Hand-over after the visit to a small maker of orchard lifts and carriers. It sells to growers and small workshops from a catalogue. Its customers bring their own lift or slewing unit and need something to stand it on.

It wants a radio-controlled, battery-electric chassis on rubber tracks with a round platform on top, 150 a year.

What it has to do:

- Carry 300 kg on the platform, on level ground.
- Platform flat, at least 600 mm across, its top no more than 600 mm above the ground. Each customer drills their own bolt pattern. A 40 mm bundle of hoses or cables must pass down through the middle. Nothing fixed may stand higher than the platform, as lifts swing over it.
- Fit the delivery trailer: at most 1,650 mm long, 1,300 mm wide and 450 kg.
- Travel at 2.5 to 4 km/h, and turn on the spot on grass with its load.
- Empty, climb a 25 % loading ramp and stand there with the power off.
- Pass over stumps and ridges 110 mm high, across the middle 600 mm between the tracks.
- Mean ground pressure, loaded, of 40 kPa at most.
- 48 V, to suit the chargers already in the catalogue; 2,400 W of drive power; two hours of mixed work on a charge, at about half power on average.
- Live outdoors in rain, mud and grit.
- Stop when the radio link is lost. A person walking behind must also be able to reach an emergency stop.

Growers do their own servicing with hand tools. They must be able to tighten a track in the field, and to take out the batteries while the lift stays bolted on.

## Design

## What the ground asks for

I budget 360 kg for the chassis. Adding up the pieces gives nearer 400 kg, so I work the loads at 400. With 300 kg on the platform that is 700 × 9.81 = 6.9 kN.

A 180 mm track with 600 mm between first and last roller gives 6,870 / (2 × 600 × 180) = 32 kPa. With 400 mm it would be 48 kPa, over the limit.

Turning on the spot is the hardest steady case. I assume a sideways friction of 0.5 on grass and a rolling resistance of a tenth of the weight. The scrub moment is 0.5 × 6,870 × 0.6 / 4 = 515 N m. Over a gauge of 930 mm that is 554 N a track, and 344 N of rolling makes 0.9 kN. At the sprocket's 114.6 mm radius this needs 103 N m. The empty climb needs only 0.95 + 0.38 = 1.33 kN from both tracks together.

## Batteries that come out under a lift

Two hours at 1,200 W take 2.4 kWh. Four 12 V, 100 Ah lead-acid traction batteries hold 4.8 kWh. But at half power the drivers draw 35 A, or 70 Ah in all, and lead-acid gives less than its rated 100 Ah at that rate. The four weigh 96 kg; a second set would break the mass limit.

Below the platform the frame's opening is 480 × 600 mm, and at 176 × 366 mm each only three of them fit. I stand them crosswise in two pairs, one ahead of the corner posts and one behind. Each battery lifts over a 40 mm tray lip and slides out lengthwise. The trays are 372 mm wide, and that settles the drive.

## Turning the drive through a right angle

A motor in line with its sprocket is the simple layout. Motor and brake are 250 mm long, and the inner drive plate is 387 mm from the centre line. That leaves 137 mm, before any gearbox, where the tray needs 186. A worm reducer lays the motor along the track instead.

The worm goes above the wheel. Below it, the motor would hang 213 − 75 − 55 = 83 mm from the ground. As built, the reducer case is lowest, at 127 mm.

Each 1,200 W motor gives 7.6 N m at 1,500 rpm. Through 20:1, at about 79 % efficiency, that is 120 N m against the 103 needed. Ten teeth of 72 mm at 75 rpm give 54 m/min, or 3.2 km/h. The spring-applied brake holds 8 N m, so both tracks hold 2 × 8 × 20 / 0.1146 = 2.8 kN against 0.95 kN on the ramp.

## A sprocket held on both sides

I allow 2.6 kN in the slack run of the track. The 240 N m peak adds 2.1 kN to the other, so the shaft sees 7.3 kN. The reducer's bearings allow 2.8 kN, so the sprocket can't hang on them alone. A UCF207 flange bearing outboard, 97 mm from the sprocket's middle, takes most of it; the reducer, 213 mm inboard, gets 7.3 × 97 / 310 = 2.3 kN.

The shaft is C45, 35 mm. Bending is 5.0 kN × 97 mm on the 3,570 mm³ left by the keyway, or 136 MPa. Fatigue there must still be worked out. A turned aluminium mount ties the reducer to the inner drive plate and takes its reaction torque.

## Rollers in mud

The track beam is a channel folded from 6 mm S235, open below. A closed tube would leave the rollers overhung at its side; here each axle is held in both walls. The axle notches open downward, so weight seats the axles and a roller drops out once its two nuts are loose and the track is off.

On a crest one roller takes half the weight, 3.4 kN, shared by two 6205 bearings. Each is sealed and sits behind a lip seal. Its outer ring has 0.15 mm of room on each side, so the axle nuts clamp only the inner rings. Bottom rollers are cast iron, idler and sprocket ductile iron.

## Tension by screw

The idler's fork slides in the beam, pushed by an M20 screw: 50 mm back to fit a track, 25 mm forward as it stretches. The screw shows in a window in the beam, within reach of a spanner. In reverse at peak, both runs at the idler are tight: 2 × 4.7 = 9.4 kN, or 38 MPa in the screw.

A recoil spring would spare the fork when a stone jams. It would need more than 9.4 kN of preload, or the track would slacken in reverse. I leave it out, so a jammed stone's load on the fork stays open until it is calculated.

## The platform and what carries it

The platform is welded fast, since customers bring their own slewing unit. It is 12 mm S235, 720 mm across, with a 50 mm centre hole. The full 3 kN on the rim, 105 mm outside a rail and spread over 210 mm, gives 62 MPa. At 8 mm it would be 141 MPa, with less thread for customers' screws.

Posts carry it on two 80 × 60 × 3 cross tubes and the rails between them. With 5 kN on one tube, 2.5 kN × 265 mm on 15,000 mm³ gives 44 MPa. The front cover ends at 492 mm, the control box at 511 and the platform at 514.

## Power, box and cables

The control box stands over the rear batteries, and its base bar clamps them. It holds two motor drivers, contactor, fuses, converter, receiver and interface board. Two fans draw 7 l/s past the drivers: 135 W warm the air by 16 K.

Motor looms and battery leads plug into its front wall, so the box comes off whole. Cushioned clips hold them off the frame's edges. A 100 A fuse sits at the outer battery of each pair. The emergency stop faces rearward at the left, beside the box; it cuts the contactor and both brake coils, and the brakes then close.

When the radio link is lost, the board's firmware stops the chassis. Firmware alone isn't enough: if it hung, 700 kg would drive on. So the receiver is set to stop its pulses with the link, and a timer circuit on the interface board, which runs no program, watches for them. Half a second after the last pulse, or 0.45 m on at full speed, it opens a relay in series with the emergency stop, and the brakes close. It also resets the controller, so driving resumes only from the transmitter's switch. Timer and relay, like the board's other components, aren't drawn.

## Making 150 a year

No piece repays a press tool. Frame pieces are laser-cut, folded or sawn, then welded and painted. Bottom rollers, idlers and sprockets are sand-cast, with at least 2° of draft on the walls that draw from the mould. Top rollers, shafts and sleeves are turned. Foam is cut on steel-rule dies. Tracks, motors, brakes, reducers, bearings and most electrics are bought.

## Building it and opening it again

Beams are welded up first, then joined by the cross tubes; trays, posts and platform follow, then paint. Reducers, sprockets and shafts go on next, then rollers from below and forks from the front. The tracks are levered on with the idlers drawn back. Batteries, front cover and control box come last. To reach the rear batteries, unplug the box, undo its bolt and tie rod, and slide it rearward.

## Check against the brief

- 300 kg on level ground: met by calculation, with 62 MPa in the platform and 44 in a cross tube against a yield of 235; load test to follow. There is no loaded rating on slopes.
- Platform: met, 720 mm across and 514 mm high. The 50 mm hole takes the bundle. Customers can drill clear of the rails and pads beneath. The box lid is drawn 3 mm lower than the platform; that gap and the platform's flatness need limits on the drawings, as welding can spoil both.
- Length: met, 1,466 mm over the clamp bars. Width: met, 1,178 mm over the shaft ends.
- Mass: met at 360 kg, and also at the 400 kg sum; to be weighed.
- Speed: met, 3.2 km/h.
- Turning loaded: met by calculation at a friction of 0.5; to be tested on grass. Grippier ground draws on the short peak, and 240 N m is over the reducer's lasting 210: the drivers' peak current must come down by an eighth.
- Ramp and parking: met by calculation.
- Clearance: met, 127 mm over the middle 600 mm. Close beside the tracks the washers of the roller nuts hang at 76 mm.
- Ground pressure: met, 32 kPa.
- 48 V and 2,400 W: met. The buyer has yet to say whether the catalogue's chargers suit lead-acid. Two hours: not shown; the batteries must give 70 Ah at 35 A, or be larger. To be tested.
- Rain and mud: to be tested. The box is vented, so it mustn't be hosed. The seal sleeves and the idler axles' heads, on which the seals run, aren't hardened and will wear; they must be hardened before release.
- Radio loss: to be tested before release, with the board's firmware running and again with it halted, when the timer and relay alone must stop the chassis. Emergency stop: met, with one button, at the left, 440 mm up at the rear.
- Servicing: met, though the rear batteries need the control box off first.

design.py (build123d, millimetres) builds the pieces and their assembly, and ends with product, the parts list, where each made piece names the folder of its shop programs. Its other words: bodies: what moves as one, the first standing still; joins: how the copies of a body hold; joints: a tree, each at 0 in the pose drawn; stops: copies that meet at the end of a range; couples: gears, screws, belts and cables; followers: pushed along until they touch; rolls: how it runs on the floor; cables: drawn only; order: each copy with the way it comes from, and how far; show: about six seconds of the product at work; along: threaded on before the wire is fixed; carries: the load of its use; yearly: how many are made in a year; spec: the ratings, loads, sizes and flows of such a product; drives: what moves each axis; tools: tool points with their payload; tolerances: datums, sizes and fits that matter, by piece. Part 1 of 4:

FILE: design.py
"""Radio-controlled rubber-track chassis with a round platform. x runs forward from the sprockets, y to the left, z up from the floor."""

import functools
import math

from build123d import *


UP = (Align.CENTER, Align.CENTER, Align.MIN)
DOWN = (Align.CENTER, Align.CENTER, Align.MAX)
SIDES = ENDS = (-1, 1)  # right, then left

# Axes
GAUGE = 930
SPROCKET_Z = 213
ROLLER_XS = (228, 528, 828)
ROLLER_Z = 95
IDLER_X, IDLER_Z = 1098, 166
TOP_X, TOP_Z = 482, 272
TENSION_Z = 184
TENSION_TRAVEL, TENSION_TAKE_UP = 50, 25  # back, to fit the track; forward, as it stretches
MIDDLE_X = 582  # platform, posts and batteries are symmetric about it

# Rubber track 180 x 72 x 42; heights are from its cords, which lie over the cores and are 3024 long
TRACK_W, TRACK_PITCH, TRACK_LINKS = 180, 72, 42
TRACK_IN, TRACK_OUT = 12, 4  # roller path, and floor of the tread
TRACK_EDGE_IN, TRACK_EDGE_OUT, TRACK_FLAT = 8, 1, 124
LUG_H, LUG_ROOT, LUG_GROOVE = 18, -5, 26
LUG_BLOCK = (66, 32)  # along and across, at the root
LUG_STEM = (54, 22)  # along, at the root and the top
LUG_RIBS = (48, 60, 72)
HORN_H, HORN_Y, HORN_ROOT = 28, 26.5, (30, 19)
TRACK_HOLE = (40, 30)
TRACK_ARCH, TRACK_BELLY = (48, 157, 180), (144, 350, 300)  # centre and radius: the stiff runs bow out above and below the sprocket

# Track beams and drive plates
BEAM_W, BEAM_T, BEAM_R = 140, 6, 8
BEAM_X0, BEAM_X1, BEAM_TOP, BEAM_H = 178, 968, 220, 138
WINDOW_X0, WINDOW_X1, WINDOW_Z, WINDOW_IN = 537, 762, 175, 35  # the last: how far it reaches past the middle of the top
WINDOW_R = (15, 28, 45)  # rear corners, front corner in the side, front corner in the top
IDLER_GAP_W, IDLER_GAP_L = 40, 56
AXLE_NOTCH = 20.5
PLATE_T, PLATE_R, PLATE_X1, PLATE_TOP, PLATE_KNEE_X = 8, 92, 372, 212, 126
PLUG_X, PLUG_Z, PLUG_W = 319, 172, 39  # square window for a plug weld
SHAFT_HOLE = 50

# Frame; tubes are (width, height, wall)
CROSS_TUBE, RAIL_TUBE, POST_TUBE, SIDE_POST_TUBE = (80, 60, 3), (60, 60, 3), (40, 40, 3), (60, 40, 3)
FRAME_Z = 150  # underside
POST_DX, POST_Y = 300, 130
RAIL_Y, SIDE_POST_Y = 330, 320
POST_PAD = (70, 50, 20)
PLATFORM_D, PLATFORM_T, PLATFORM_TOP, PLATFORM_BORE = 720, 12, 514, 50
PLATFORM_HOLES, PLATFORM_HOLE_D = ((198, 10), (231, -68)), 12
PLATFORM_DRILLED, PLATFORM_DRILL = (112, 0), 5
SWITCH_X, SWITCH_Y, SWITCH_Z = 810, -186, 392
SWITCH_PLATE, SWITCH_HOLE, SWITCH_BOLTS = (70, 154, 4), 42, 68
CLIP_DS, CLIP_REACH, CLIP_BAND = (8, 16), (12.5, 14.5), (12, 2.3, 1.8)  # P-clips: cable, axis to screw; width, band with its rubber, both legs
CLIP_SCREW, TIE_CLIP_Y, RAIL_CLIP_DX = (5, 8), 55, 195  # tapped in the top of each post tie and under the top rails

# Wheels; widths along an axle are from its middle
ROLLER_D, ROLLER_HALF = 130, 60
ROLLER_WAIST, ROLLER_GAP = 70, 38  # clear of the horns
ROLLER_RIM, ROLLER_DISH, ROLLER_RIBS, ROLLER_RIB_T, ROLLER_RIB_DROP = 114, 11, 6, 6, 3
BEARING = (25, 52, 15, 33.6)  # 6205 2RS C3, sealed and greased for life: bore, outside, width, outside of the inner ring
WHEEL_SHOULDER = 46  # the bore as cast, between the seats
BEARING_ROOM = 0.15  # beside each outer ring, so that an axle's nuts clamp the inner rings and never the balls
WHEEL_LIMIT, COLLAR_LIMIT = 0.1, 0.05  # plus or minus: on a wheel's shoulders and grooves, and on what lies between its inner rings
TOP_BEARING = (20, 42, 12, 27)  # 6004 2RS C3
CLIP_GROOVE, CLIP_SLOT = 55, 2.15  # DIN 472 52 x 2
SEAL_D, SEAL_W = 35, 7  # shaft and width
SEAL_SLEEVE_L, SEAL_LEAD = 12, 3  # the lips run on this sleeve, and go on over its cone
TOP_SEAT = 3  # inner faces of its bearings
WALL_PLAY, LUG_PLAY = 0.3, 0.3  # at each end of an axle's stack; its nuts draw the walls in
ROLLER_SHIM = (20.3, 35, 1)  # none to two at each end of a roller, to suit the beam as it is bent and welded
AXLE_THREAD, AXLE_STUB = 20, 29
AXLE_COLLAR = 31  # what bears on an inner ring
AXLE_SOCKET = (8, 10, 12)  # hexagon that holds the idler's axle against its nut: key, depth, drilled depth
IDLER_D, IDLER_RIM_W, IDLER_RIM_IN, IDLER_STEP, IDLER_WEB = 264, 26, 240, 216, 12
IDLER_HUB_D, IDLER_HALF, IDLER_SPOKES, IDLER_SPOKE_W, IDLER_WINDOW = 74, 41, 6, 24, (94, 202)
TOP_D, TOP_HALF, TOP_SHOULDER, TOP_SLEEVE_D, TOP_THREAD, TOP_STUB = 86, 15, 36, 26, 16, 22
TOP_LUG_W, TOP_LUG_T, TOP_LUG_Y = 38, 8, 45
DRAFT = 2
SLIP, SHAFT_PLAY, PRESS = 0.02, 0.02, 0.02  # on the diameter: off an axle that slides in, off the keyed shaft (g6), in an outer ring's N7 seat

# Tensioner
FORK_HALF, ARM_T, ARM_EYE_R, ARM_NECK_X = 43, 10, 43, 1012
ARM_X0 = 912  # the arms reach back into the beam
CROSSHEAD_X, CROSSHEAD_H, CROSSHEAD_T = 948, 56, 12
TAIL_TUBE, TAIL_X0, TAIL_CAP_T = (50, 50, 4), 810, 10
FORK_GUIDE_X, FORK_GUIDE_T, FORK_GUIDE_UP, FORK_GUIDE_LEDGE = 942, 10, 48, 16  # in the beam's mouth, beside and under each arm
GUIDE_PLAY = 0.3  # all round the arms and the tail's cap; the guides are welded in against their fork, on shims
GUIDE_TUBE, GUIDE_X1 = (60, 60, 4), 896
BLOCK_X0, BLOCK_T = 730, 20
TENSION_SCREW = (20, 140)

# Drive
SPROCKET_TEETH, SPROCKET_W, SPROCKET_PHASE = 10, 24, 14
TOOTH_H, TOOTH_ROOT, TOOTH_TIP = 21, 33, 12
SPROCKET_RIM_IN, SPROCKET_WEB, SPROCKET_HUB_D, SPROCKET_HALF = 172, 14, 66, 45
SPROCKET_GRIP = (60, 20)  # turned on both ends of the hub
SET_SCREW, SET_SCREW_AT = (8, 10), 33  # bears on the key, from the middle of the hub
SPROCKET_HOLES, SPROCKET_HOLE_D, SPROCKET_HOLE_PCD = 5, 32, 116
SHAFT_D, SHAFT_OUT = 35, 124
SHAFT_CONE = 13  # eases the step to the reducer's seat
SHAFT_SPACER = (36, 44)
SPROCKET_KEY, REDUCER_KEY = (10, 8, 80, 5), (8, 7, 100, 4)  # DIN 6885: width, height, length, depth in the shaft; 75 MPa at peak torque
HUB_KEYWAY = 3.3
DRIVE_Y = 252  # middle of reducer and motor
RATIO = 20
REDUCER_L, REDUCER_W, REDUCER_UP, REDUCER_DOWN, REDUCER_CENTRES = 172, 112, 119, 86, 75  # size 075
REDUCER_BORE, REDUCER_HUB_D, REDUCER_HALF, REDUCER_SPIGOT, REDUCER_PCD = 28, 45, 60, 95, 115
REDUCER_FEET, REDUCER_FLANGE, REDUCER_FLANGE_T = (120, 90), 120, 18
WHEEL_BEARING, WHEEL_BEARING_Y = (45, 75, 16), 30  # 6009
WORM_BEARING, WORM_BEARING_X = (30, 62, 16), 58  # 6206
WORM_D, WORM_L = 36, 80
MOUNT_D, MOUNT_BORE, MOUNT_SPIGOT, MOUNT_SPIGOT_L = 138, 76, 90, 5
MOTOR_X, MOTOR_W, MOTOR_L, MOTOR_SHIELD = 190, 110, 200, 14
MOTOR_BOLTS, MOTOR_SPIGOT, MOTOR_SHAFT, MOTOR_SHAFT_L = 92, 95, 19, 40
MOTOR_BEARING, STATOR, ROTOR_D = (20, 47, 14), (96, 61, 120), 60  # 6204; outside, bore, length
MOTOR_GLANDS = ((150, 14), (158, -2), (172, 10), (190, 2))  # U, V, W, Hall sensors
GLAND_H = 13

# Batteries and what holds them
BATTERY_W, BATTERY_L, BATTERY_CASE_H, BATTERY_LID_H, BATTERY_VENT_H, BATTERY_RIM = 176, 366, 255, 9, 21, 3
BATTERY_DXS = (425, 601)  # from the middle
BATTERY_TURNS = (0, 180, 180, 0)  # the inner two stand turned round, so that each link joins a plus to a minus
TERMINAL, TERMINAL_SUNK, TERMINAL_TAP = (58, 138, 7), 8, 14  # from the middle of the lid, and its height
TERMINAL_DS = (18, 20)  # minus, on the right of a battery that isn't turned, and plus
FUSE, FUSED = (22, 20, 12), (1, 4)  # a terminal fuse on the plus of each outer battery
TRAY_T, TRAY_R, TRAY_LIP, TRAY_PLAY, TRAY_LAP = 3, 3, 40, 3, 30  # the play is at each side of the cases
TRAY_WEB, TRAY_EAR = 250, (40, 16)  # its sides rise over this length, and hook over the cross tube
STOP_TUBE, STOP_TUBE_L = (10, 30, 1.5), 340  # between the batteries and the cross tube
LINER, LINER_SET, LINER_Z = (160, 30, 10), 7, 169  # foam at both ends of a bay, as cut and as squeezed: each case may be 2 off its size
ROD_D, ROD_DX, ROD_Z, ROD_THREAD, ROD_OVER = 8, 719, 150, 50, 14  # the last: how far it stands over what it clamps
ROD_LUG, ROD_LUG_Z = (36, 120, 8), 162  # wide at its root, where it pulls on the tray's lip; the rod slides into its slot, and is nipped between two nuts
WELD_NUT = (14, 6.5)  # DIN 929 M8
RUBBER_T = 4
FOAM_T, FOAM_SET = 6, 4  # gasket as cut, and as squeezed
PAD, PAD_SET = (340, 76, 10), 7  # as cut, and as squeezed when the bar lies on its post tie and its stop nut
BAR_TUBE, BAR_END = (80, 20, 2), 14  # the last: past the tie rod
COVER_BAR_T = 6
CLAMP_HOLE, CRUSH_D = 9, 14  # sleeves, welded in and ground flush, keep the bolts from crushing the tubes
SHEET_T, SHEET_R = 2, 2
COVER_X0, COVER_X1, COVER_W, COVER_TOP, COVER_WELL = 918, 1280, 380, 492, 220
COVER_FLANGES = (34, 80)  # rear and front
SHIELD_W, SHIELD_Y = 76, 154
SHIELD_WAVE = (10, (10, 49), 12, (120, 73), 6, (36, -50), 30, (64, 47), 5, (36, -29), 44, (30, -25), 5)  # from the cover's front flange: straights, and (inside radius, angle)

# Control box
BOX_X0, BOX_X1, BOX_W, BOX_TOP, LID_H, LID_GAP = -125, 220, 396, 511, 46, 0.2
LID_SCREW_XS, LID_SCREW_Z = (-75, 175), 487
GASKET_W, CORNER_GAP = 12, 0.5
ENTRY_Z, MOTOR_SOCKET_Y, BATTERY_SOCKET_Y = 483, 88, 44  # all that leaves its front is plugged, so the box comes off the batteries whole
ENTRY_XS, CHARGE_X, LID_NOTCH = (60, 92), 135, (-36, 155, 10)  # in its left side: stop cable, aerial, charging socket; the lid's skirt clears them
# At full power 135 W are lost in the box. Two fans draw 7 l/s along the drivers' fins, which warms the air by 16 K
FAN_Y, VENT_Z, FAN_SLOTS, FAN_SLOT_W, FAN_SLOT_PITCH = 168, 485, (18, 28, 28, 28, 18), 5, 7
INLET, INLET_SLOTS, INLET_SLOT_W, FILTER_MAT = (92, 24), 12, 4, (112, 34, 8)  # in the rear, behind each driver
MOUNTING, STUDS, FAN_NOTCH = (300, 352, 6), (280, 250), (11, 29)  # aluminium plate for the electrics, which stand at (x, y, turn) from its middle
DRIVER, DRIVER_FOOT, DRIVER_HOLES, DRIVER_AT = (130, 78, 34), 100, (90, 89), (-60, 122)
CONTACTOR, CONTACTOR_HOLES, CONTACTOR_AT = (56, 42, 34), 54, (45, 33, 0)
CONVERTER, CONVERTER_HOLES, CONVERTER_AT = (64, 60, 28), 72, (85, -152, 90)
RECEIVER, RECEIVER_HOLES, RECEIVER_AT = (26, 46, 15), 58, (-22, 0, 0)
FUSE_BLOCK, FUSE_BLOCK_HOLES, SERVICE_FUSES_AT, DRIVER_FUSES_AT = (34, 64, 8), 76, (118, 20, 0), (62, -22, -90)
BUSBAR, BUSBAR_HOLES, BUSBAR_AT = (16, 84, 8), 96, (84, -52, -90)
POST_PITCH, POST_H, FUSE_SPAN = 16, 20, 48  # studs of busbar and fuse blocks
BOARD, BOARD_HOLES, BOARD_AT, BOARD_LIFT = (110, 90, 1.6), (100, 80), (-95, 0), 8
STANDOFF_STUD = 5
PLUGS = {"supply": (-34, 32), "left driver": (18, 36), "right driver": (18, -36), "receiver": (-30, -36), "left fan": (33, 36), "right fan": (33, -36),
         "left brake": (46, 27), "stop": (46, 9), "contactor": (46, -9), "right brake": (46, -27)}  # keyed JST sockets on the board
PLUG_H = 7
FOOT_T = 3  # lugs of the bought electrics

# Transmitter
RADIO, RADIO_AT = (150, 166, 33), (13, 2)
RADIO_STICK, RADIO_AERIAL_Y, RADIO_AERIAL_Z, RADIO_AERIAL_L, RADIO_AERIAL_TILT = (28, 52), 54, 14, 76, 47

# Flanged bearing unit UCF207
UCF_A = 117  # side of the flange
UCF_W = 90  # hub diameter at the flange
UCF_E = 92  # bolt spacing
UCF_HOLE = 14  # bolt hole
UCF_G = 16  # flange thickness
UCF_HUB = 34  # height of the housing
UCF_I = 19  # height of the bearing's middle
UCF_BORE = 35  # shaft diameter
UCF_SEAT = 72  # ball seat of the insert
UCF_B = 42.9  # inner ring's length
UCF_SHORT = 17.5  # inner ring from the middle to its short end
UCF_BO = 20  # insert's outer ring width
UCF_RIM = 46.1  # inner ring's outside
UCF_GRUB, UCF_GRUB_L, UCF_GRUB_TURNS = 8, 6, (-100, 20)  # two grub screws, M8 x 1
UCF_KEY = 4  # hexagon key for them
UCF_END = 7  # grub screws from the long end

# Spring-applied brake, 8 N m
BRAKE_OD = 103  # coil body's diameter
BRAKE_L = 49.8  # length from the mounting face
BRAKE_PCD = 90  # circle of the three mounting screws
BRAKE_HOLE = 5.3  # hole for a mounting screw
BRAKE_SLEEVE = 9  # diameter of the spacer sleeves round the screws
BRAKE_FLANGE = 7  # steel flange
BRAKE_DISC = 7  # friction disc's thickness
BRAKE_PLATE = 6  # armature plate's thickness
BRAKE_GAP = 0.2  # air gap when braked
BRAKE_BORE = 19  # hub's bore, H7
BRAKE_KEY = 6  # keyway's width
BRAKE_KH = 2.8  # keyway's depth in the hub
BRAKE_HUB = 30  # hub's outer diameter
BRAKE_HL = 20  # hub's length
BRAKE_WIRE = 1.6  # lead's outer diameter

# Cable gland M12 x 1.5
ENTRY_D = 12  # thread
ENTRY_THREAD = 8  # its length, from the hexagon
ENTRY_RING = 1  # sealing ring under the hexagon, squeezed
ENTRY_FLATS = 15  # spanner size of body and dome nut
ENTRY_H = 21  # height above the wall, tightened
ENTRY_HEX = 5  # top of the body's hexagon above the wall
ENTRY_NECK = 12.4  # neck inside the dome nut
ENTRY_SEAL = 9.8  # outside of the seal
ENTRY_BORE = 6  # thickest cable
ENTRY_NUT = (18, 5)  # spanner size and thickness of the locknut

# Push-lock panel connectors, M25 x 1.5; diameters, and lengths from the wall's outside
SOCKET_THREAD, SOCKET_FLANGE, SOCKET_NOSE, SOCKET_TAIL = (25, 10), (32, 3), (22, 17), (20, 18)
SOCKET_NUT = (32, 6)  # spanner size and thickness of the locknut
LOCK_SLEEVE, PLUG_BODY, PLUG_MOUTH = (28, 28), (24, 48), 16  # the last: how deep the cable goes in
POWER_D, SLEEVE_D = CLIP_DS  # battery cable, and motor loom
HOLE_PLAY = 0.2  # round the threads of sockets and glands

# Fan 38 x 38 x 28
FAN, FAN_HOLES, FAN_BORE, FAN_HUB, FAN_BLADES = (38, 28), 30, 36, 18, 5

STOP_Y, STOP_Z = 250, 440
STOP_CASE, STOP_SEAM, STOP_HOLES, STOP_TAP = (68, 53), 27, (40, 54), 10  # side and height; M4 inserts in its back
STOP_COLLAR, STOP_HEAD, STOP_STEM, STOP_GLAND = (29.5, 11), (40, 19), 18, (20, 22)  # diameters and heights
STOP_RISE, STOP_TRAVEL = 39, 5  # head's top above the case, and travel to the latch
STOP_PLATE_T, STOP_PLATE_UP, STOP_PLATE_FOOT = 4, 50, 60  # the angle that holds it: its top over the button, its leg on the box

# Standard fasteners, by thread
PITCH = {3: 0.5, 4: 0.7, 5: 0.8, 6: 1, 8: 1.25, 12: 1.75, 16: 2, 20: 2.5}
NUT = {3: (5.5, 2.4, 4), 5: (8, 4.7, 6.2), 6: (10, 5.2, 7), 8: (13, 6.8, 9.2), 12: (18, 10.8, 14.4), 16: (24, 14.8, 19.6), 20: (30, 18, 24)}  # across flats, height, height with nylon collar
WASHER = {8: (8.4, 16, 1.6), 12: (13, 24, 2.5), 16: (17, 30, 3), 20: (21, 37, 3)}
CAP_HEAD = {3: (5.5, 2.5), 4: (7, 3), 5: (8.5, 4), 6: (10, 5), 8: (13, 6), 12: (18, 10)}  # diameter, key
HEX_HEAD = {8: 5.3, 20: 12.5}

# Worked out
SPROCKET_R = SPROCKET_TEETH * TRACK_PITCH / (2 * math.pi)
SPROCKET_ROOT = SPROCKET_R - TRACK_IN
BEAM_BOTTOM = BEAM_TOP - BEAM_H
BEAM_INSIDE = BEAM_W / 2 - BEAM_T
ROLLER_STACK = BEAM_INSIDE - WALL_PLAY - ROLLER_SHIM[2]  # outer ends of the sleeves
PLATE_OUT = BEAM_W / 2 + PLATE_T
ROLLER_SEAT, IDLER_SEAT = (wall - SEAL_SLEEVE_L - BEARING[2] for wall in (ROLLER_STACK, FORK_HALF))  # inner faces of the bearings
CIRCLIP_AT = BEARING[2] + BEARING_ROOM  # from there
ARM_H, TAIL_CAP = GUIDE_TUBE[1] - 2 * GUIDE_PLAY, GUIDE_TUBE[1] - 2 * (GUIDE_TUBE[2] + GUIDE_PLAY)
FRAME_TOP = FRAME_Z + CROSS_TUBE[1]
CROSS_DX = POST_DX + POST_TUBE[0] / 2 - CROSS_TUBE[0] / 2
DECK_Z = PLATFORM_TOP - PLATFORM_T
POST_OUT = POST_DX + POST_TUBE[0] / 2
REDUCER_IN = GAUGE / 2 - DRIVE_Y  # from the middle of the track
MOUNT_L = REDUCER_IN - REDUCER_W / 2 - PLATE_OUT
WORM_Z = SPROCKET_Z + REDUCER_CENTRES
SHAFT_STEP = -(REDUCER_IN - REDUCER_HALF) + 1
SHAFT_GROOVE = -(REDUCER_IN + REDUCER_HALF)
SHAFT_END = SHAFT_GROOVE - 5
LID_Z = FRAME_Z + BATTERY_CASE_H
BATTERY_TOP = LID_Z + BATTERY_LID_H + BATTERY_VENT_H
CLAMP_Z = BATTERY_TOP + PAD_SET
COVER_Z = CLAMP_Z + COVER_BAR_T
PAIR_DX = sum(BATTERY_DXS) / 2
BAY_END = BATTERY_W / 2 - BATTERY_RIM + LINER_SET  # from the middle of a battery
TRAY_W, TRAY_DX = BATTERY_L + 2 * (TRAY_T + TRAY_PLAY - BATTERY_RIM), BATTERY_DXS[1] + BAY_END + TRAY_T
STOP_DX = BATTERY_DXS[0] - BAY_END
BOX_X, BOX_Z = (BOX_X0 + BOX_X1) / 2, CLAMP_Z + BAR_TUBE[1]
BASE_L, BASE_W, BASE_H = BOX_X1 - BOX_X0 - SHEET_T - LID_GAP, BOX_W - 2 * (SHEET_T + LID_GAP), BOX_TOP - SHEET_T - FOAM_SET - BOX_Z
BASE_X = BOX_X1 - BASE_L / 2
GEAR_Z = BOX_Z + SHEET_T + MOUNTING[2]  # the electrics stand here
STOP_X = BOX_X0 + STOP_CASE[1] + STOP_RISE
SHAFT_FIT, REDUCER_FIT = SHAFT_D - SHAFT_PLAY, REDUCER_BORE - SHAFT_PLAY
TRACK_WHEELS = [(0, SPROCKET_Z, SPROCKET_R), TRACK_BELLY, (ROLLER_XS[0], ROLLER_Z, ROLLER_D / 2 + TRACK_IN), (ROLLER_XS[-1], ROLLER_Z, ROLLER_D / 2 + TRACK_IN),
                (IDLER_X, IDLER_Z, IDLER_D / 2 + TRACK_IN), (TOP_X, TOP_Z, TOP_D / 2 + TRACK_IN), TRACK_ARCH]


# Shapes that several pieces share

def polar(r, angle):
    return Vector(r * math.cos(math.radians(angle)), r * math.sin(math.radians(angle)))


def grid(dx, dy):
    return [(i * dx / 2, j * dy / 2) for i in ENDS for j in ENDS]


def mirrored(half):
    """An outline (r, z) that is the same on both sides of z = 0."""
    return [*half, *[(r, -z) for r, z in reversed(half) if z]]


def turned(outline):
    with BuildPart() as part:
        with BuildSketch(Plane.XZ):
            Polygon(*outline, align=None)
        revolve(axis=Axis.Z)
    return part.part


def ring(bore, d, length, edge=0.0):
    with BuildPart() as part:
        with BuildSketch():
            Circle(d / 2)
            Circle(bore / 2, mode=Mode.SUBTRACT)
        extrude(amount=length)
        if edge:
            chamfer(part.edges().filter_by(GeomType.CIRCLE), edge)
    return part.part


def tube_radius(section):
    return 2 * section[2]


def tube(section, length, holes=()):
    """A rectangular tube from x = 0, with upright holes for sleeves at the given x."""
    w, h, wall = section
    with BuildPart() as part:
        with BuildSketch(Plane.YZ):
            RectangleRounded(w, h, tube_radius(section))
            RectangleRounded(w - 2 * wall, h - 2 * wall, tube_radius(section) - wall, mode=Mode.SUBTRACT)
        extrude(amount=length)
        for x in holes:
            with Locations((x, 0, 0)):
                Hole(CRUSH_D / 2)
    return part.part


def strip(steps, t):
    """The edge of a bent sheet whose underside leaves the origin along x. A step is a straight, or (inside radius, angle); a positive angle bends up."""
    at, heading = Vector(0, 0), 0
    with BuildSketch() as edge:
        for step in steps:
            up = polar(1, heading + 90)
            with BuildLine():
                if isinstance(step, tuple):
                    r, angle = step
                    centre = at + up * (r + t if angle > 0 else -r)
                    under, over = ([centre + (p - centre).rotate(Axis.Z, angle * f) for f in (0, 0.5, 1)] for p in (at, at + up * t))
                    ThreePointArc(*under)
                    ThreePointArc(*over)
                    Line(under[0], over[0])
                    Line(under[2], over[2])
                    at, heading = under[2], heading + angle
                else:
                    end = at + polar(step, heading)
                    Polyline(at, end, end + up * t, at + up * t, close=True)
                    at = end
            make_face()
    return edge.sketch


def flange(at, way, width, height, t=SHEET_T, r=SHEET_R, angle=90):
    """A flange that leaves the underside of a flat sheet at a point, along way, and is height high outside."""
    way = Vector(*way)
    with BuildPart() as part:
        with BuildSketch(Plane(at, x_dir=way, z_dir=way.cross(Vector(0, 0, 1)))):
            add(strip([(r, angle), height - r - t], t))
        extrude(amount=width / 2, both=True)
    return part.part


def pan(length, width, ways, t=SHEET_T, r=SHEET_R):
    """A floor with walls bent up, to these outside sizes; ways gives each wall's side and height."""
    x1, y1 = length / 2 - r - t, width / 2 - r - t
    x0, x1 = -x1, x1 if (1, 0) in ways else length / 2
    with BuildPart() as part:
        with Locations(((x0 + x1) / 2, 0, 0)):
            Box(x1 - x0, 2 * y1, t, align=UP)
        for (i, j), height in ways.items():
            add(flange((x1 if i > 0 else x0, 0, 0), (i, 0), 2 * y1, height, t, r) if i else flange(((x0 + x1) / 2, j * y1, 0), (0, j), x1 - x0, height, t, r))
    return part.part


def tangent(centre, r, point, way):
    """Where a line from a point touches a circle; way picks one of the two."""
    gap = Vector(*point) - Vector(*centre)
    return Vector(*centre) + gap.normalized().rotate(Axis.Z, way * math.degrees(math.acos(r / gap.length))) * r


def axle_notch(x, z, way):
    """Open notch for a roller axle, running out along way from its centre."""
    with BuildSketch() as notch:
        with Locations((x, z + way * AXLE_NOTCH)):
            SlotCenterToCenter(2 * AXLE_NOTCH, AXLE_NOTCH, rotation=90)
    return notch.sketch


# The welded frame

def track_beam(window_side):
    """A channel lying on its back, with x as in the chassis. The tensioner's window is on one side."""
    corner = BEAM_R + BEAM_T
    depth = BEAM_TOP - WINDOW_Z
    with BuildPart() as beam:
        with Locations(((BEAM_X0 + BEAM_X1) / 2, 0, 0)):
            Box(BEAM_X1 - BEAM_X0, BEAM_W - 2 * corner, BEAM_T, align=UP)
        for j in ENDS:
            add(flange(((BEAM_X0 + BEAM_X1) / 2, j * (BEAM_W / 2 - corner), 0), (0, j), BEAM_X1 - BEAM_X0, BEAM_H, BEAM_T, BEAM_R))
        with BuildSketch(Plane.XZ):
            for x in ROLLER_XS:
                add(axle_notch(x, BEAM_TOP - ROLLER_Z, 1))
        extrude(amount=BEAM_W, both=True, mode=Mode.SUBTRACT)
        with BuildSketch() as top:
            Polygon(*[(x, window_side * y) for x, y in ((WINDOW_X0, -WINDOW_IN), (WINDOW_X1, -WINDOW_IN), (WINDOW_X1, BEAM_W), (WINDOW_X0, BEAM_W))][::window_side], align=None)
            for x, r in ((WINDOW_X0, WINDOW_R[0]), (WINDOW_X1, WINDOW_R[2])):
                fillet(top.vertices().sort_by_distance((x, -window_side * WINDOW_IN, 0))[0], r)
            with Locations((BEAM_X1, 0)):
                SlotOverall(2 * IDLER_GAP_L, IDLER_GAP_W)  # room for the idler when it is drawn back
        extrude(amount=corner, mode=Mode.SUBTRACT)
        with BuildSketch(Plane.XZ) as side:
            Polygon((WINDOW_X0, corner), (WINDOW_X1, corner), (WINDOW_X1, depth), (WINDOW_X0, depth), align=None)
            for x, r in ((WINDOW_X0, WINDOW_R[0]), (WINDOW_X1, WINDOW_R[1])):
                fillet(side.vertices().sort_by_distance((x, depth, 0))[0], r)
        extrude(amount=-window_side * BEAM_W, mode=Mode.SUBTRACT)
    return beam.part


def make_right_beam():
    return track_beam(1)


def make_left_beam():
    return track_beam(-1)


def drive_plate(bore, bolts=()):
    """Lies on the side of a beam and carries the sprocket shaft, which is its origin."""
    top, bottom = PLATE_TOP - SPROCKET_Z, BEAM_BOTTOM - SPROCKET_Z
    upper, lower = tangent((0, 0), PLATE_R, (BEAM_X0, top), 1), tangent((0, 0), PLATE_R, (PLATE_KNEE_X, bottom), -1)
    with BuildPart() as plate:
        with BuildSketch():
            with BuildLine():
                Polyline(lower, (PLATE_KNEE_X, bottom), (PLATE_X1, bottom), (PLATE_X1, top), (BEAM_X0, top), upper)
                ThreePointArc(upper, (-PLATE_R, 0), lower)
            make_face()
            Circle(bore / 2, mode=Mode.SUBTRACT)
            with Locations(*reducer_bolts()):
                Circle(MOUNT_HOLE / 2, mode=Mode.SUBTRACT)  # for the reducer's screws in one plate, for their driver in the other
            for at in bolts:
                with Locations(at):
                    Circle(WASHER[12][0] / 2, mode=Mode.SUBTRACT)
            with Locations((PLUG_X, PLUG_Z - SPROCKET_Z)):
                RectangleRounded(PLUG_W, PLUG_W, 2, mode=Mode.SUBTRACT)
            add(axle_notch(ROLLER_XS[0], ROLLER_Z - SPROCKET_Z, -1), mode=Mode.SUBTRACT)
        extrude(amount=PLATE_T)
    return plate.part


def reducer_bolts():
    return [polar(REDUCER_PCD / 2, 22.5 + 45 * k) for k in range(8)]


def make_bearing_plate():
    return drive_plate(SHAFT_HOLE, grid(UCF_E, UCF_E))  # UCF207 bolt square


def make_reducer_plate():
    return drive_plate(MOUNT_SPIGOT + 0.5)


def make_top_lug():
    with BuildPart() as lug:
        with BuildSketch():
            Circle(TOP_LUG_W / 2)
            Rectangle(TOP_LUG_W, TOP_Z - BEAM_TOP, align=(Align.CENTER, Align.MAX))
            Circle(TOP_BEARING[0] / 2 + 0.15, mode=Mode.SUBTRACT)
        extrude(amount=TOP_LUG_T)
    return lug.part


def make_guide_tube():
    return tube(GUIDE_TUBE, GUIDE_X1 - BLOCK_X0 - BLOCK_T)


def make_fork_guide():
    """Its origin is on the beam's wall, level with the ledge that the arm lies on."""
    side, ledge = BEAM_INSIDE - FORK_HALF - ARM_T - GUIDE_PLAY, BEAM_INSIDE - FORK_HALF
    with BuildPart() as guide:
        with BuildSketch():
            Polygon((0, -FORK_GUIDE_LEDGE), (ledge, -FORK_GUIDE_LEDGE), (ledge, 0), (side, 0), (side, FORK_GUIDE_UP), (0, FORK_GUIDE_UP), align=None)
        extrude(amount=FORK_GUIDE_T)
    return guide.part


def make_tension_block():
    with BuildPart() as block:
        Box(GUIDE_TUBE[0], GUIDE_TUBE[1], BLOCK_T, align=UP)
        Hole(TENSION_SCREW[0] / 2)
    return block.part


REAR_CROSS_L, FRONT_CROSS_L = GAUGE - 2 * PLATE_OUT, GAUGE - BEAM_W
RAIL_L, POST_L = 2 * CROSS_DX - CROSS_TUBE[0], DECK_Z - FRAME_TOP
TOP_RAIL_L, TIE_L = 2 * POST_DX - POST_TUBE[0], 2 * POST_Y - POST_TUBE[0]


def make_rear_cross_tube():
    return tube(CROSS_TUBE, REAR_CROSS_L)


def make_front_cross_tube():
    return tube(CROSS_TUBE, FRONT_CROSS_L)


def make_side_rail():
    return tube(RAIL_TUBE, RAIL_L)


def make_corner_post():
    return tube(POST_TUBE, POST_L)


def make_side_post():
    return tube(SIDE_POST_TUBE, POST_L - POST_PAD[2])


def make_post_pad():
    with BuildPart() as pad:
        Box(*POST_PAD, align=UP)
    return pad.part


RAIL_CLIPS, TIE_CLIP = [TOP_RAIL_L / 2 + e * RAIL_CLIP_DX for e in ENDS], TIE_L / 2 - TIE_CLIP_Y


def make_top_rail():
    with BuildPart() as rail:
        add(tube(POST_TUBE, TOP_RAIL_L))
        with Locations(*[(x, 0, 0) for x in RAIL_CLIPS]):
            Cylinder(CLIP_SCREW[0] / 2, POST_TUBE[1], align=DOWN, mode=Mode.SUBTRACT)
    return rail.part


def make_post_tie():
    with BuildPart() as tie:
        add(tube(POST_TUBE, TIE_L, [TIE_L / 2]))
        with Locations((TIE_CLIP, 0, 0)):
            Cylinder(CLIP_SCREW[0] / 2, POST_TUBE[1], align=UP, mode=Mode.SUBTRACT)
    return tie.part


def make_tie_sleeve():
    return ring(CLAMP_HOLE, CRUSH_D, POST_TUBE[1])


def platform_blank():
    with BuildPart() as blank:
        with BuildSketch():
            Circle(PLATFORM_D / 2)
            Circle(PLATFORM_BORE / 2, mode=Mode.SUBTRACT)
            with Locations(*PLATFORM_HOLES):
                Circle(PLATFORM_HOLE_D / 2, mode=Mode.SUBTRACT)
        extrude(amount=PLATFORM_T)
    return blank.part


def make_platform():
    with BuildPart() as platform:  # welded fast: it has no slewing ring
        add(platform_blank())
        with Locations(PLATFORM_DRILLED):
            Hole(PLATFORM_DRILL / 2)
    return platform.part


TRAY_L, TRAY_WALLS, TRAY_TONGUE_W = TRAY_DX - POST_OUT, dict.fromkeys(((-1, 0), (0, -1), (0, 1)), TRAY_LIP), TRAY_W - 30


def tray_web():
    """What a side of the tray has above the lip, along x and up from the underside."""
    root, hook, (reach, height) = TRAY_L / 2, TRAY_T + CROSS_TUBE[1] + 0.3, TRAY_EAR
    return [(root - TRAY_WEB, TRAY_LIP), (root, TRAY_LIP), (root, hook), (root + reach, hook), (root + reach, hook + height), (root, hook + height)]


def make_battery_tray():
    with BuildPart() as tray:
        add(pan(TRAY_L, TRAY_W, TRAY_WALLS, TRAY_T, TRAY_R))
        with Locations(((TRAY_L + TRAY_LAP) / 2, 0, 0)):
            Box(TRAY_LAP, TRAY_TONGUE_W, TRAY_T, align=UP)  # laps under the cross tube
        for j in ENDS:
            with BuildSketch(Plane.XZ.offset(j * TRAY_W / 2)):
                Polygon(*tray_web(), align=None)
            extrude(amount=-j * TRAY_T)
    return tray.part


def make_battery_stop():
    return tube(STOP_TUBE, STOP_TUBE_L)


def make_rod_lug():
    reach, width, t = ROD_LUG
    with BuildPart() as lug:
        with BuildSketch() as flat:
            Polygon(*mirrored([(0, width / 2), (-t, width / 2), (-reach, 2 * ROD_D)]), align=None)
            fillet(flat.vertices().group_by(Axis.X)[0], 12)
            SlotCenterPoint((-reach, 0), (TRAY_DX - ROD_DX, 0), CLAMP_HOLE, mode=Mode.SUBTRACT)
        extrude(amount=t)
    return lug.part


def make_switch_plate():
    """Hangs under the platform, against the top rail. The isolator is its origin."""
    w, h, t = SWITCH_PLATE
    with BuildPart() as plate:
        with BuildSketch() as flat:
            with Locations((-POST_Y - POST_TUBE[0] / 2 - SWITCH_Y, DECK_Z - SWITCH_Z)):
                Rectangle(w, h, align=Align.MAX)
            fillet(flat.vertices().group_by(Axis.Y)[0], 6)
            Circle(SWITCH_HOLE / 2, mode=Mode.SUBTRACT)
            with GridLocations(0, SWITCH_BOLTS, 1, 2):
                Circle(3.3, mode=Mode.SUBTRACT)
        extrude(amount=t)
    return plate.part


STOP_PLATE_EDGES = (BASE_W / 2 - STOP_Y + 2 * STOP_PLATE_T, -STOP_CASE[0] / 2 - 2, STOP_CASE[0] / 2 + 2, STOP_PLATE_UP)  # from the stop button: bend, bottom, outer edge, top


def stop_panel():
    x0, y0, x1, y1 = STOP_PLATE_EDGES
    with BuildSketch() as panel:
        Polygon((x0, y0), (x1, y0), (x1, y1), (x0, y1), align=None)
        fillet(panel.vertices().group_by(Axis.X)[-1], 6)
        with Locations(*grid(*STOP_HOLES)):
            Circle(2.25, mode=Mode.SUBTRACT)
    return panel.sketch


def make_stop_plate():
    """An angle, welded to the left side of the control box."""
    x0, y0, _, y1 = STOP_PLATE_EDGES
    with BuildPart() as plate:
        extrude(stop_panel(), amount=STOP_PLATE_T)
        add(flange((x0, (y0 + y1) / 2, 0), (-1, 0), y1 - y0, STOP_PLATE_FOOT, STOP_PLATE_T, STOP_PLATE_T))
    return plate.part


# The idler fork

def fork_arm(hole):
    top, low = (TENSION_Z - IDLER_Z + way * ARM_H / 2 for way in (1, -1))
    tail, neck = ARM_X0 - IDLER_X, ARM_NECK_X - IDLER_X
    brow = -ARM_EYE_R * 0.8
    upper, lower = tangent((0, 0), ARM_EYE_R, (brow, top), -1), tangent((0, 0), ARM_EYE_R, (neck, low), 1)
    with BuildPart() as arm:
        with BuildSketch() as flat:
            with BuildLine():
                Polyline(upper, (brow, top), (tail, top), (tail, low), (neck, low), lower)
                ThreePointArc(lower, (ARM_EYE_R, 0), upper)
            make_face()
            fillet(flat.vertices().filter_by(lambda v: min(abs(v.X - brow), abs(v.X - neck)) < 0.01), 40)
            Circle(hole / 2, mode=Mode.SUBTRACT)
        extrude(amount=ARM_T)
    return arm.part


def make_outer_arm():
    return fork_arm(SEAL_D + 0.3)


def make_inner_arm():
    return fork_arm(AXLE_THREAD + 0.5)


def make_crosshead():
    with BuildPart() as crosshead:
        with BuildSketch():
            Rectangle(2 * FORK_HALF, CROSSHEAD_H)
            Circle(6, mode=Mode.SUBTRACT)  # vents the tail
        extrude(amount=CROSSHEAD_T)
    return crosshead.part


def make_fork_tail():
    return tube(TAIL_TUBE, CROSSHEAD_X - TAIL_X0)


def make_tail_cap():
    """Slides in the guide tube; its seam is ground flush."""
    with BuildPart() as cap:
        with BuildSketch():
            RectangleRounded(TAIL_CAP, TAIL_CAP, 6)
        extrude(amount=TAIL_CAP_T)
    return cap.part


# Wheels and axles

def slope(height):
    return height * math.tan(math.radians(DRAFT))


def wheel_bore(seat, half):
    """Bore of a wheel from its face to the middle, with a lead-in, the groove of a circlip, and the bearing's shoulder."""
    r, shoulder, clip = (BEARING[1] - PRESS) / 2, seat - BEARING_ROOM, seat + CIRCLIP_AT
    return [(r + 0.8, half), (r, half - 0.8), (r, clip + CLIP_SLOT), (CLIP_GROOVE / 2, clip + CLIP_SLOT), (CLIP_GROOVE / 2, clip), (r, clip), (r, shoulder), (WHEEL_SHOULDER / 2, shoulder)]


def roller_pocket():
    """The hollow between two ribs, from its floor."""
    with BuildPart() as pocket:
        with BuildSketch() as floor:
            Polygon((0, 0), *[polar(ROLLER_D, e * 180 / ROLLER_RIBS) for e in ENDS], align=None)
            with PolarLocations(0, 2, -180 / ROLLER_RIBS, 720 / ROLLER_RIBS):
                Rectangle(2 * ROLLER_D, ROLLER_RIB_T + 1, mode=Mode.SUBTRACT)
            Circle(ROLLER_RIM / 2 - 1, mode=Mode.INTERSECT)
            Circle(ROLLER_WAIST / 2 + 1, mode=Mode.SUBTRACT)
            fillet(floor.vertices(), 4)
        extrude(amount=ROLLER_DISH, taper=-DRAFT)
        fillet(pocket.edges().group_by(Axis.Z)[0], 2.5)
    return pocket.part


def roller_blank(stock=0.0):
    """The roller without its bore; stock is left on treads and faces."""
    r, half, floor = ROLLER_D / 2 + stock, ROLLER_HALF + stock, ROLLER_HALF - ROLLER_RIB_DROP
    hub, rim = ROLLER_WAIST / 2, ROLLER_RIM / 2
    with BuildPart() as roller:
        with BuildSketch(Plane.XZ) as section:
            Polygon(*mirrored([(0, half), (hub - slope(half - floor), half), (hub, floor), (rim, floor), (rim + slope(half - floor), half), (r, half),
                               (r + (slope(half - ROLLER_GAP) if stock else 0), ROLLER_GAP), (hub, ROLLER_GAP)]), align=None)
            fillet(section.vertices().filter_by(lambda v: abs(abs(v.Y) - floor) < 0.01 or abs(abs(v.Y) - ROLLER_GAP) + abs(v.X - hub) < 0.01), 2.5)
        revolve(axis=Axis.Z)
        pocket = roller_pocket()
        for way in ENDS:
            with Locations(Plane((0, 0, way * (ROLLER_HALF - ROLLER_DISH)), x_dir=(1, 0, 0), z_dir=(0, 0, way))):
                with PolarLocations(0, ROLLER_RIBS, 180 / ROLLER_RIBS):
                    add(pocket, mode=Mode.SUBTRACT)
    return roller.part


def make_bottom_roller():
    with BuildPart() as roller:
        add(roller_blank())
        add(turned(mirrored([(0, ROLLER_HALF), *wheel_bore(ROLLER_SEAT, ROLLER_HALF)])), mode=Mode.SUBTRACT)
    return roller.part


def idler_blank(stock=0.0):
    """The idler without its bore; stock is left on the tread and the hub's faces."""
    r, half, side, web, hub = IDLER_D / 2 + stock, IDLER_HALF + stock, IDLER_RIM_W / 2, IDLER_WEB / 2, IDLER_HUB_D / 2
    step = (side + web) / 2
    with BuildPart() as idler:
        with BuildSketch(Plane.XZ) as section:
            Polygon(*mirrored([(0, half), (hub - slope(half - web), half), (hub, web), (IDLER_STEP / 2 - 3, web), (IDLER_STEP / 2, step), (IDLER_RIM_IN / 2 - 3, step),
                               (IDLER_RIM_IN / 2, side), (r, side), *([(r + slope(side), 0)] if stock else [])]), align=None)
            fillet(section.vertices().filter_by(lambda v: abs(v.X - hub) < 0.01), 5)
            fillet(section.vertices().filter_by(lambda v: min(abs(2 * v.X + 6 - d) for d in (IDLER_STEP, IDLER_RIM_IN)) < 0.01), 3)
        revolve(axis=Axis.Z)
        with BuildSketch() as windows:
            Circle(IDLER_WINDOW[1] / 2)
            Circle(IDLER_WINDOW[0] / 2, mode=Mode.SUBTRACT)
            with PolarLocations(IDLER_D / 4, IDLER_SPOKES):
                Rectangle(IDLER_D / 2, IDLER_SPOKE_W, mode=Mode.SUBTRACT)
            for reach, corner in ((IDLER_WINDOW[1] / 2, 18), (IDLER_WINDOW[0] / 2, 10)):
                fillet(windows.vertices().filter_by(lambda v: abs(math.hypot(v.X, v.Y) - reach) < 0.01 and
                                                    min(abs(abs(Vector(v).dot(polar(1, 90 + 360 / IDLER_SPOKES * k))) - IDLER_SPOKE_W / 2) for k in range(IDLER_SPOKES)) < 0.01), corner)
        for window in windows.faces():
            for way in ENDS:
                extrude(window, amount=web + 1, dir=(0, 0, way), taper=-2 * DRAFT, mode=Mode.SUBTRACT)
    return idler.part


def make_idler():
    with BuildPart() as idler:
        add(idler_blank())
        add(turned(mirrored([(0, IDLER_HALF), *wheel_bore(IDLER_SEAT, IDLER_HALF)])), mode=Mode.SUBTRACT)
    return idler.part


def sprocket_blank(stock=0.0):
    """The sprocket without its bore, a tooth toward -y; stock is left on the hub's faces."""
    half, side, web, hub = SPROCKET_HALF + stock, SPROCKET_W / 2, SPROCKET_WEB / 2, SPROCKET_HUB_D / 2
    foot = math.sqrt(SPROCKET_ROOT**2 - TOOTH_ROOT**2 / 4)
    flank = [(foot, TOOTH_ROOT / 2), (SPROCKET_R + TRACK_OUT / 2, TOOTH_ROOT / 3), (SPROCKET_ROOT + TOOTH_H, TOOTH_TIP / 2)]
    tooth = [*[(r, -w) for r, w in flank], *flank[::-1], tuple(polar(SPROCKET_ROOT, 180 / SPROCKET_TEETH - 4))[:2], tuple(polar(SPROCKET_ROOT, 180 / SPROCKET_TEETH + 4))[:2]]
    with BuildPart() as sprocket:
        with BuildSketch() as teeth:
            Polygon(*[Vector(*p).rotate(Axis.Z, 360 / SPROCKET_TEETH * k - 90) for k in range(SPROCKET_TEETH) for p in tooth], align=None)
        for way in ENDS:
            extrude(teeth.sketch, amount=side, dir=(0, 0, way), taper=DRAFT)
        with BuildSketch(Plane.XZ) as dishes:
            for way in ENDS:
                Polygon(*[(r, way * z) for r, z in ((0, web), (SPROCKET_RIM_IN / 2 - 4, web), (SPROCKET_RIM_IN / 2, side), (0, side))][::way], align=None)
            fillet(dishes.vertices().filter_by(lambda v: v.X > 0 and abs(v.Y) < side - 1), 4)
        revolve(dishes.sketch, axis=Axis.Z, mode=Mode.SUBTRACT)
        add(turned(mirrored([(0, half), (hub - slope(half - web), half), (hub, web + 4), (hub + 4, web)])))
        with PolarLocations(SPROCKET_HOLE_PCD / 2, SPROCKET_HOLES):
            add(turned(mirrored([(0, side), (SPROCKET_HOLE_D / 2 + 2 * slope(side), side), (SPROCKET_HOLE_D / 2, 0)])), mode=Mode.SUBTRACT)
    return sprocket.part


def make_sprocket():
    r = SHAFT_D / 2
    with BuildPart() as sprocket:
        add(sprocket_blank())
        add(turned(mirrored([(0, SPROCKET_HALF), (r + 0.8, SPROCKET_HALF), (r, SPROCKET_HALF - 0.8)])), mode=Mode.SUBTRACT)
        with Locations(*[(0, 0, way * (SPROCKET_HALF - SPROCKET_GRIP[1] / 2) - SPROCKET_GRIP[1] / 2) for way in ENDS]):
            add(ring(SPROCKET_GRIP[0], 2 * SPROCKET_HUB_D, SPROCKET_GRIP[1]), mode=Mode.SUBTRACT)
        Box(SPROCKET_KEY[0], r + HUB_KEYWAY, 2 * SPROCKET_HALF, align=(Align.CENTER, Align.MAX, Align.CENTER), mode=Mode.SUBTRACT)
        with Locations(Location((0, 0, SET_SCREW_AT), (90, 0, 0))):
            Cylinder(SET_SCREW[0] / 2, SPROCKET_HUB_D, align=UP, mode=Mode.SUBTRACT)
    return sprocket.part


TOP_EDGE = 2


def top_roller_bore():
    seat, shoulder = (TOP_BEARING[1] - PRESS) / 2, TOP_SEAT - BEARING_ROOM
    return [(seat + 0.5, TOP_HALF), (seat, TOP_HALF - 0.5), (seat, shoulder), (TOP_SHOULDER / 2, shoulder)]


def make_top_roller():
    return turned(mirrored([*top_roller_bore()[::-1], (TOP_D / 2 - TOP_EDGE, TOP_HALF), (TOP_D / 2, TOP_HALF - TOP_EDGE)]))


def stub(d, end, length):
    """A threaded end, from the axis to the foot of the thread."""
    return [(0, end), (d / 2 - 1.5, end), (d / 2, end - 1.5), (d / 2, end - length)]


def axle_end(end, wall):
    """Thread and bearing seat. The shoulder keeps clear of the wall, so that the nut clamps through sleeve and inner ring."""
    r, shoulder = (BEARING[0] - SLIP) / 2, wall - 1.5
    return [*stub(AXLE_THREAD, end, end - shoulder), (r - 0.6, shoulder), (r, shoulder - 1.5)]


def roller_axle_outline(outside):
    outline = axle_end(outside + AXLE_STUB, ROLLER_STACK)
    return [*outline, (outline[-1][0], ROLLER_SEAT), (AXLE_COLLAR / 2, ROLLER_SEAT)]


def make_roller_axle():
    return turned(mirrored(roller_axle_outline(BEAM_W / 2)))


def make_long_roller_axle():
    return turned(mirrored(roller_axle_outline(PLATE_OUT)))


def idler_axle_outline():
    """From the threaded end, which is inboard, to the head, which carries a seal and lies flush in the outer arm."""
    flush, head, r = FORK_HALF + ARM_T, SEAL_SLEEVE_L - FORK_HALF, SEAL_D / 2
    outline = axle_end(flush + AXLE_STUB, FORK_HALF)
    return [*outline, (outline[-1][0], head), (AXLE_COLLAR / 2, head), (r, head - SEAL_LEAD), (r, 1 - flush), (r - 1, -flush)]


CENTRE_HOLE = 6


def make_idler_axle():
    (_, end), *outline = idler_axle_outline()
    key, depth, drilled = AXLE_SOCKET
    flush = outline[-1][1]
    with BuildPart() as axle:
        add(turned([(0, end - drilled - 0.3 * key), (key / 2, end - drilled), (key / 2, end), *outline, (CENTRE_HOLE / 2, flush), (0, flush + CENTRE_HOLE / 2)]))
        with BuildSketch(Plane.XY.offset(end)):
            RegularPolygon(key / 2 + 0.05, 6, major_radius=False)
        extrude(amount=-depth, mode=Mode.SUBTRACT)
    return axle.part

def top_axle_outline():
    r, lug = (TOP_BEARING[0] - SLIP) / 2, TOP_LUG_Y + TOP_LUG_T
    end = lug + TOP_STUB
    return [*stub(TOP_THREAD, end, TOP_STUB + 2), (r - 0.6, lug - 2), (r, lug - 3)]


def make_top_axle():
    (_, end), *rest = top_axle_outline()
    return turned(mirrored([(0, end - CENTRE_HOLE / 2), (CENTRE_HOLE / 2, end), *rest]))


# Sleeves and spacers: bore, outside, length
SEAL_SLEEVE = (BEARING[0] + 0.2, SEAL_D, SEAL_SLEEVE_L)
IDLER_SPACER = (BEARING[0] + 0.2, AXLE_COLLAR, 2 * IDLER_SEAT)
TOP_SLEEVE = (TOP_BEARING[0] + 0.2, TOP_SLEEVE_D, TOP_LUG_Y - LUG_PLAY - TOP_SEAT - TOP_BEARING[2])
TOP_SPACER = (TOP_BEARING[0] + 0.2, TOP_SLEEVE_D, 2 * TOP_SEAT)
INNER_SPACER = (*SHAFT_SPACER, REDUCER_IN - REDUCER_HALF - SPROCKET_HALF)
OUTER_SPACER = (*SHAFT_SPACER, PLATE_OUT + UCF_I - UCF_SHORT - SPROCKET_HALF)
SLEEVE_EDGE = 0.4


def seal_sleeve_nose():
    return [(AXLE_COLLAR / 2, SEAL_SLEEVE_L), (SEAL_D / 2, SEAL_SLEEVE_L - SEAL_LEAD)]


def make_seal_sleeve():
    with BuildPart() as sleeve:
        add(ring(*SEAL_SLEEVE, SLEEVE_EDGE))
        add(turned([*seal_sleeve_nose(), (SEAL_D / 2, SEAL_SLEEVE_L)]), mode=Mode.SUBTRACT)
    return sleeve.part


def make_roller_shim():
    return ring(*ROLLER_SHIM)


def make_idler_spacer():
    return ring(*IDLER_SPACER, SLEEVE_EDGE)


def make_top_sleeve():
    return ring(*TOP_SLEEVE, SLEEVE_EDGE)


def make_top_spacer():
    return ring(*TOP_SPACER, SLEEVE_EDGE)


def make_inner_spacer():
    return ring(*INNER_SPACER, SLEEVE_EDGE)


def make_outer_spacer():
    return ring(*OUTER_SPACER, SLEEVE_EDGE)


SHAFT_CLIP_GROOVE, SHAFT_CLIP_SLOT = 26.6, 1.6  # DIN 471 28 x 1.5
SHAFT_KEYS = ((SPROCKET_KEY, SHAFT_D, 0), (REDUCER_KEY, REDUCER_BORE, -REDUCER_IN))  # key, shaft, place


def make_sprocket_shaft():
    """Its origin is the middle of the sprocket, +z outboard, the keyways toward -y."""
    r, small, groove = SHAFT_FIT / 2, REDUCER_FIT / 2, SHAFT_CLIP_GROOVE / 2
    with BuildPart() as shaft:
        add(turned([(0, SHAFT_OUT - CENTRE_HOLE / 2), (CENTRE_HOLE / 2, SHAFT_OUT), (r - 1.5, SHAFT_OUT), (r, SHAFT_OUT - 1.5), (r, SHAFT_STEP + SHAFT_CONE), (small, SHAFT_STEP), (small, SHAFT_GROOVE), (groove, SHAFT_GROOVE),
                    (groove, SHAFT_GROOVE - SHAFT_CLIP_SLOT), (small, SHAFT_GROOVE - SHAFT_CLIP_SLOT), (small, SHAFT_END + 1), (small - 1, SHAFT_END), (0, SHAFT_END)]))
        for (w, _, length, depth), d, z in SHAFT_KEYS:
            with BuildSketch(Plane.XZ.offset(d / 2 - depth)):
                with Locations((0, z)):
                    SlotOverall(length, w, rotation=90)
            extrude(amount=depth, mode=Mode.SUBTRACT)
    return shaft.part


MOUNT_RECESS, MOUNT_HOLE = (REDUCER_SPIGOT + 0.1, 4), 9


def mount_outlines():
    """The outside from the spigot down, and the inside from the recess up."""
    r, bore, spigot, recess = MOUNT_D / 2, MOUNT_BORE / 2, MOUNT_SPIGOT / 2, MOUNT_RECESS[0] / 2
    top = MOUNT_L + MOUNT_SPIGOT_L
    return ([(spigot - 1, top), (spigot, top - 1), (spigot, MOUNT_L), (r - 1, MOUNT_L), (r, MOUNT_L - 1), (r, 1), (r - 1, 0)],
            [(recess + 0.5, 0), (recess, 0.5), (recess, MOUNT_RECESS[1]), (bore, MOUNT_RECESS[1]), (bore, top)])


def make_reducer_mount():
    """Stands on the reducer's side face, round its spigot, and reaches the drive plate."""
    outside, inside = mount_outlines()
    with BuildPart() as mount:
        add(turned([*inside[::-1], *outside[::-1]]))
        with Locations(*reducer_bolts()):
            Hole(MOUNT_HOLE / 2)
    return mount.part


# Battery clamps, covers and the control box

CLAMP_TOPS = (BOX_Z, COVER_Z)  # the bars at the rear and at the front
ROD_LENGTHS = [top + ROD_OVER - ROD_Z for top in CLAMP_TOPS]


def tie_rod(length):
    with BuildPart() as rod:
        Cylinder(ROD_D / 2, length, align=UP)
        chamfer(rod.edges().filter_by(GeomType.CIRCLE), 0.5)
    return rod.part


def make_rear_tie_rod():
    return tie_rod(ROD_LENGTHS[0])


def make_front_tie_rod():
    return tie_rod(ROD_LENGTHS[1])


BAR_L, BAR_HOLES = ROD_DX + BAR_END - POST_DX + POST_TUBE[0] / 2, (BAR_END, ROD_DX + BAR_END - POST_DX)


def make_hold_down_bar():
    return tube(BAR_TUBE, BAR_L, BAR_HOLES)


def make_cover_bar():
    """Lies under the front cover, whose folds stiffen it."""
    with BuildPart() as bar:
        with BuildSketch():
            RectangleRounded(BAR_L, BAR_TUBE[0], 24, align=(Align.MIN, Align.CENTER))
            with Locations(*[(x, 0) for x in BAR_HOLES]):
                Circle(CLAMP_HOLE / 2, mode=Mode.SUBTRACT)
        extrude(amount=COVER_BAR_T)
    return bar.part


def make_bar_sleeve():
    return ring(CLAMP_HOLE, CRUSH_D, BAR_TUBE[1])


SOFT_CORNER = 4


def soft_sheet(length, width, t):
    with BuildPart() as sheet:
        with BuildSketch():
            RectangleRounded(length, width, SOFT_CORNER)
        extrude(amount=t)
    return sheet.part


def make_battery_pad():
    return soft_sheet(*PAD)


def make_battery_liner():
    return soft_sheet(*LINER)


BOX_SHIELD = (BASE_L - 8, (BASE_W - BAR_TUBE[0]) / 2 - 2)


def make_box_shield():
    return soft_sheet(*BOX_SHIELD, RUBBER_T)


GASKET = ((BASE_L, BASE_W, 1), (BASE_L - 2 * GASKET_W, BASE_W - 2 * GASKET_W, SOFT_CORNER))  # outside and inside


def make_lid_gasket():
    with BuildPart() as gasket:
        with BuildSketch():
            RectangleRounded(*GASKET[0])
            RectangleRounded(*GASKET[1], mode=Mode.SUBTRACT)
        extrude(amount=FOAM_T)
    return gasket.part


def make_filter_mat():
    return soft_sheet(*FILTER_MAT)


def make_terminal_shield():
    with BuildPart() as shield:
        with BuildSketch(Plane.XZ):
            add(strip(SHIELD_WAVE, RUBBER_T))
        extrude(amount=SHIELD_W / 2, both=True)
    return shield.part


COVER_L, COVER_CORNER = COVER_X1 - COVER_X0, SHEET_R + SHEET_T
COVER_BODY = COVER_L - 2 * COVER_CORNER
COVER_STEPS = (COVER_WELL / 2 - SHEET_R, (SHEET_R, 90), COVER_TOP - COVER_Z - 2 * COVER_CORNER, (SHEET_R, -90), (COVER_W - COVER_WELL) / 2 - COVER_CORNER)
COVER_FLANGE_W = COVER_STEPS[-1] - 4


def make_front_cover():
    """A hat section: its well lies on the cover bar, and its brims roof the terminals."""
    with BuildPart() as cover:
        for j in ENDS:
            with BuildSketch(Plane((0, 0, 0), x_dir=(0, j, 0), z_dir=(j, 0, 0))):
                add(strip(COVER_STEPS, SHEET_T))
            extrude(amount=COVER_BODY / 2, both=True)
            for i, height in zip(ENDS, COVER_FLANGES):
                add(flange((i * COVER_BODY / 2, j * (COVER_W - COVER_FLANGE_W) / 2, COVER_TOP - COVER_Z - SHEET_T), (i, 0), COVER_FLANGE_W, height, angle=-90))
    return cover.part


LID_WALLS = dict.fromkeys(((0, -1), (0, 1), (-1, 0)), LID_H)
BASE_WALLS = dict.fromkeys(((-1, 0), (1, 0), (0, -1), (0, 1)), BASE_H)
BASE_END_W = BASE_W - 2 * (SHEET_T + CORNER_GAP)  # the end walls stand between the side walls
CLINCH_HOLE, STUD_HOLE, LID_HOLE = 6.4, 5, 6
FAN_SCREWS = [(s * FAN_Y + e * FAN_HOLES / 2, VENT_Z + FAN_HOLES / 2) for s in SIDES for e in ENDS]


def front_openings():
    """Along y and up from the base's underside, like those of the rear."""
    with BuildSketch() as openings:
        with Locations(*[(s * y, ENTRY_Z - BOX_Z) for s in SIDES for y in (MOTOR_SOCKET_Y, BATTERY_SOCKET_Y)]):
            Circle((SOCKET_THREAD[0] + HOLE_PLAY) / 2)
        with Locations(*[(y, z - BOX_Z) for y, z in FAN_SCREWS]):
            Circle(1.7)
        for k, length in enumerate(FAN_SLOTS, -(len(FAN_SLOTS) // 2)):
            with Locations(*[(s * FAN_Y + k * FAN_SLOT_PITCH, VENT_Z - BOX_Z) for s in SIDES]):
                SlotOverall(length, FAN_SLOT_W, rotation=90)
    return openings.sketch


def rear_openings():
    with BuildSketch() as openings:
        with Locations(*[(s * DRIVER_AT[1], VENT_Z - BOX_Z) for s in SIDES]):
            RectangleRounded(*INLET, 2)
    return openings.sketch


def left_openings():
    with BuildSketch() as openings:
        for xs, d in ((ENTRY_XS, ENTRY_D), ([CHARGE_X], SOCKET_THREAD[0])):
            with Locations(*[(x - BASE_X, ENTRY_Z - BOX_Z) for x in xs]):
                Circle((d + HOLE_PLAY) / 2)
    return openings.sketch


def inlet_slots():
    """In the lid's rear skirt, along y and down from its top."""
    with BuildSketch() as slots:
        with Locations(*[(s * DRIVER_AT[1], BOX_TOP - VENT_Z) for s in SIDES]):
            with GridLocations(2 * INLET_SLOT_W, 0, INLET_SLOTS, 1):
                SlotOverall(INLET[1], INLET_SLOT_W, rotation=90)
    return slots.sketch


def lid_notch():
    """In the lid's left skirt, along x and down from its top."""
    x0, x1, left = LID_NOTCH
    with BuildSketch() as notch:
        with Locations((x0 - BOX_X, left)):
            RectangleRounded(x1 - x0, LID_H, 3, align=Align.MIN)
    return notch.sketch
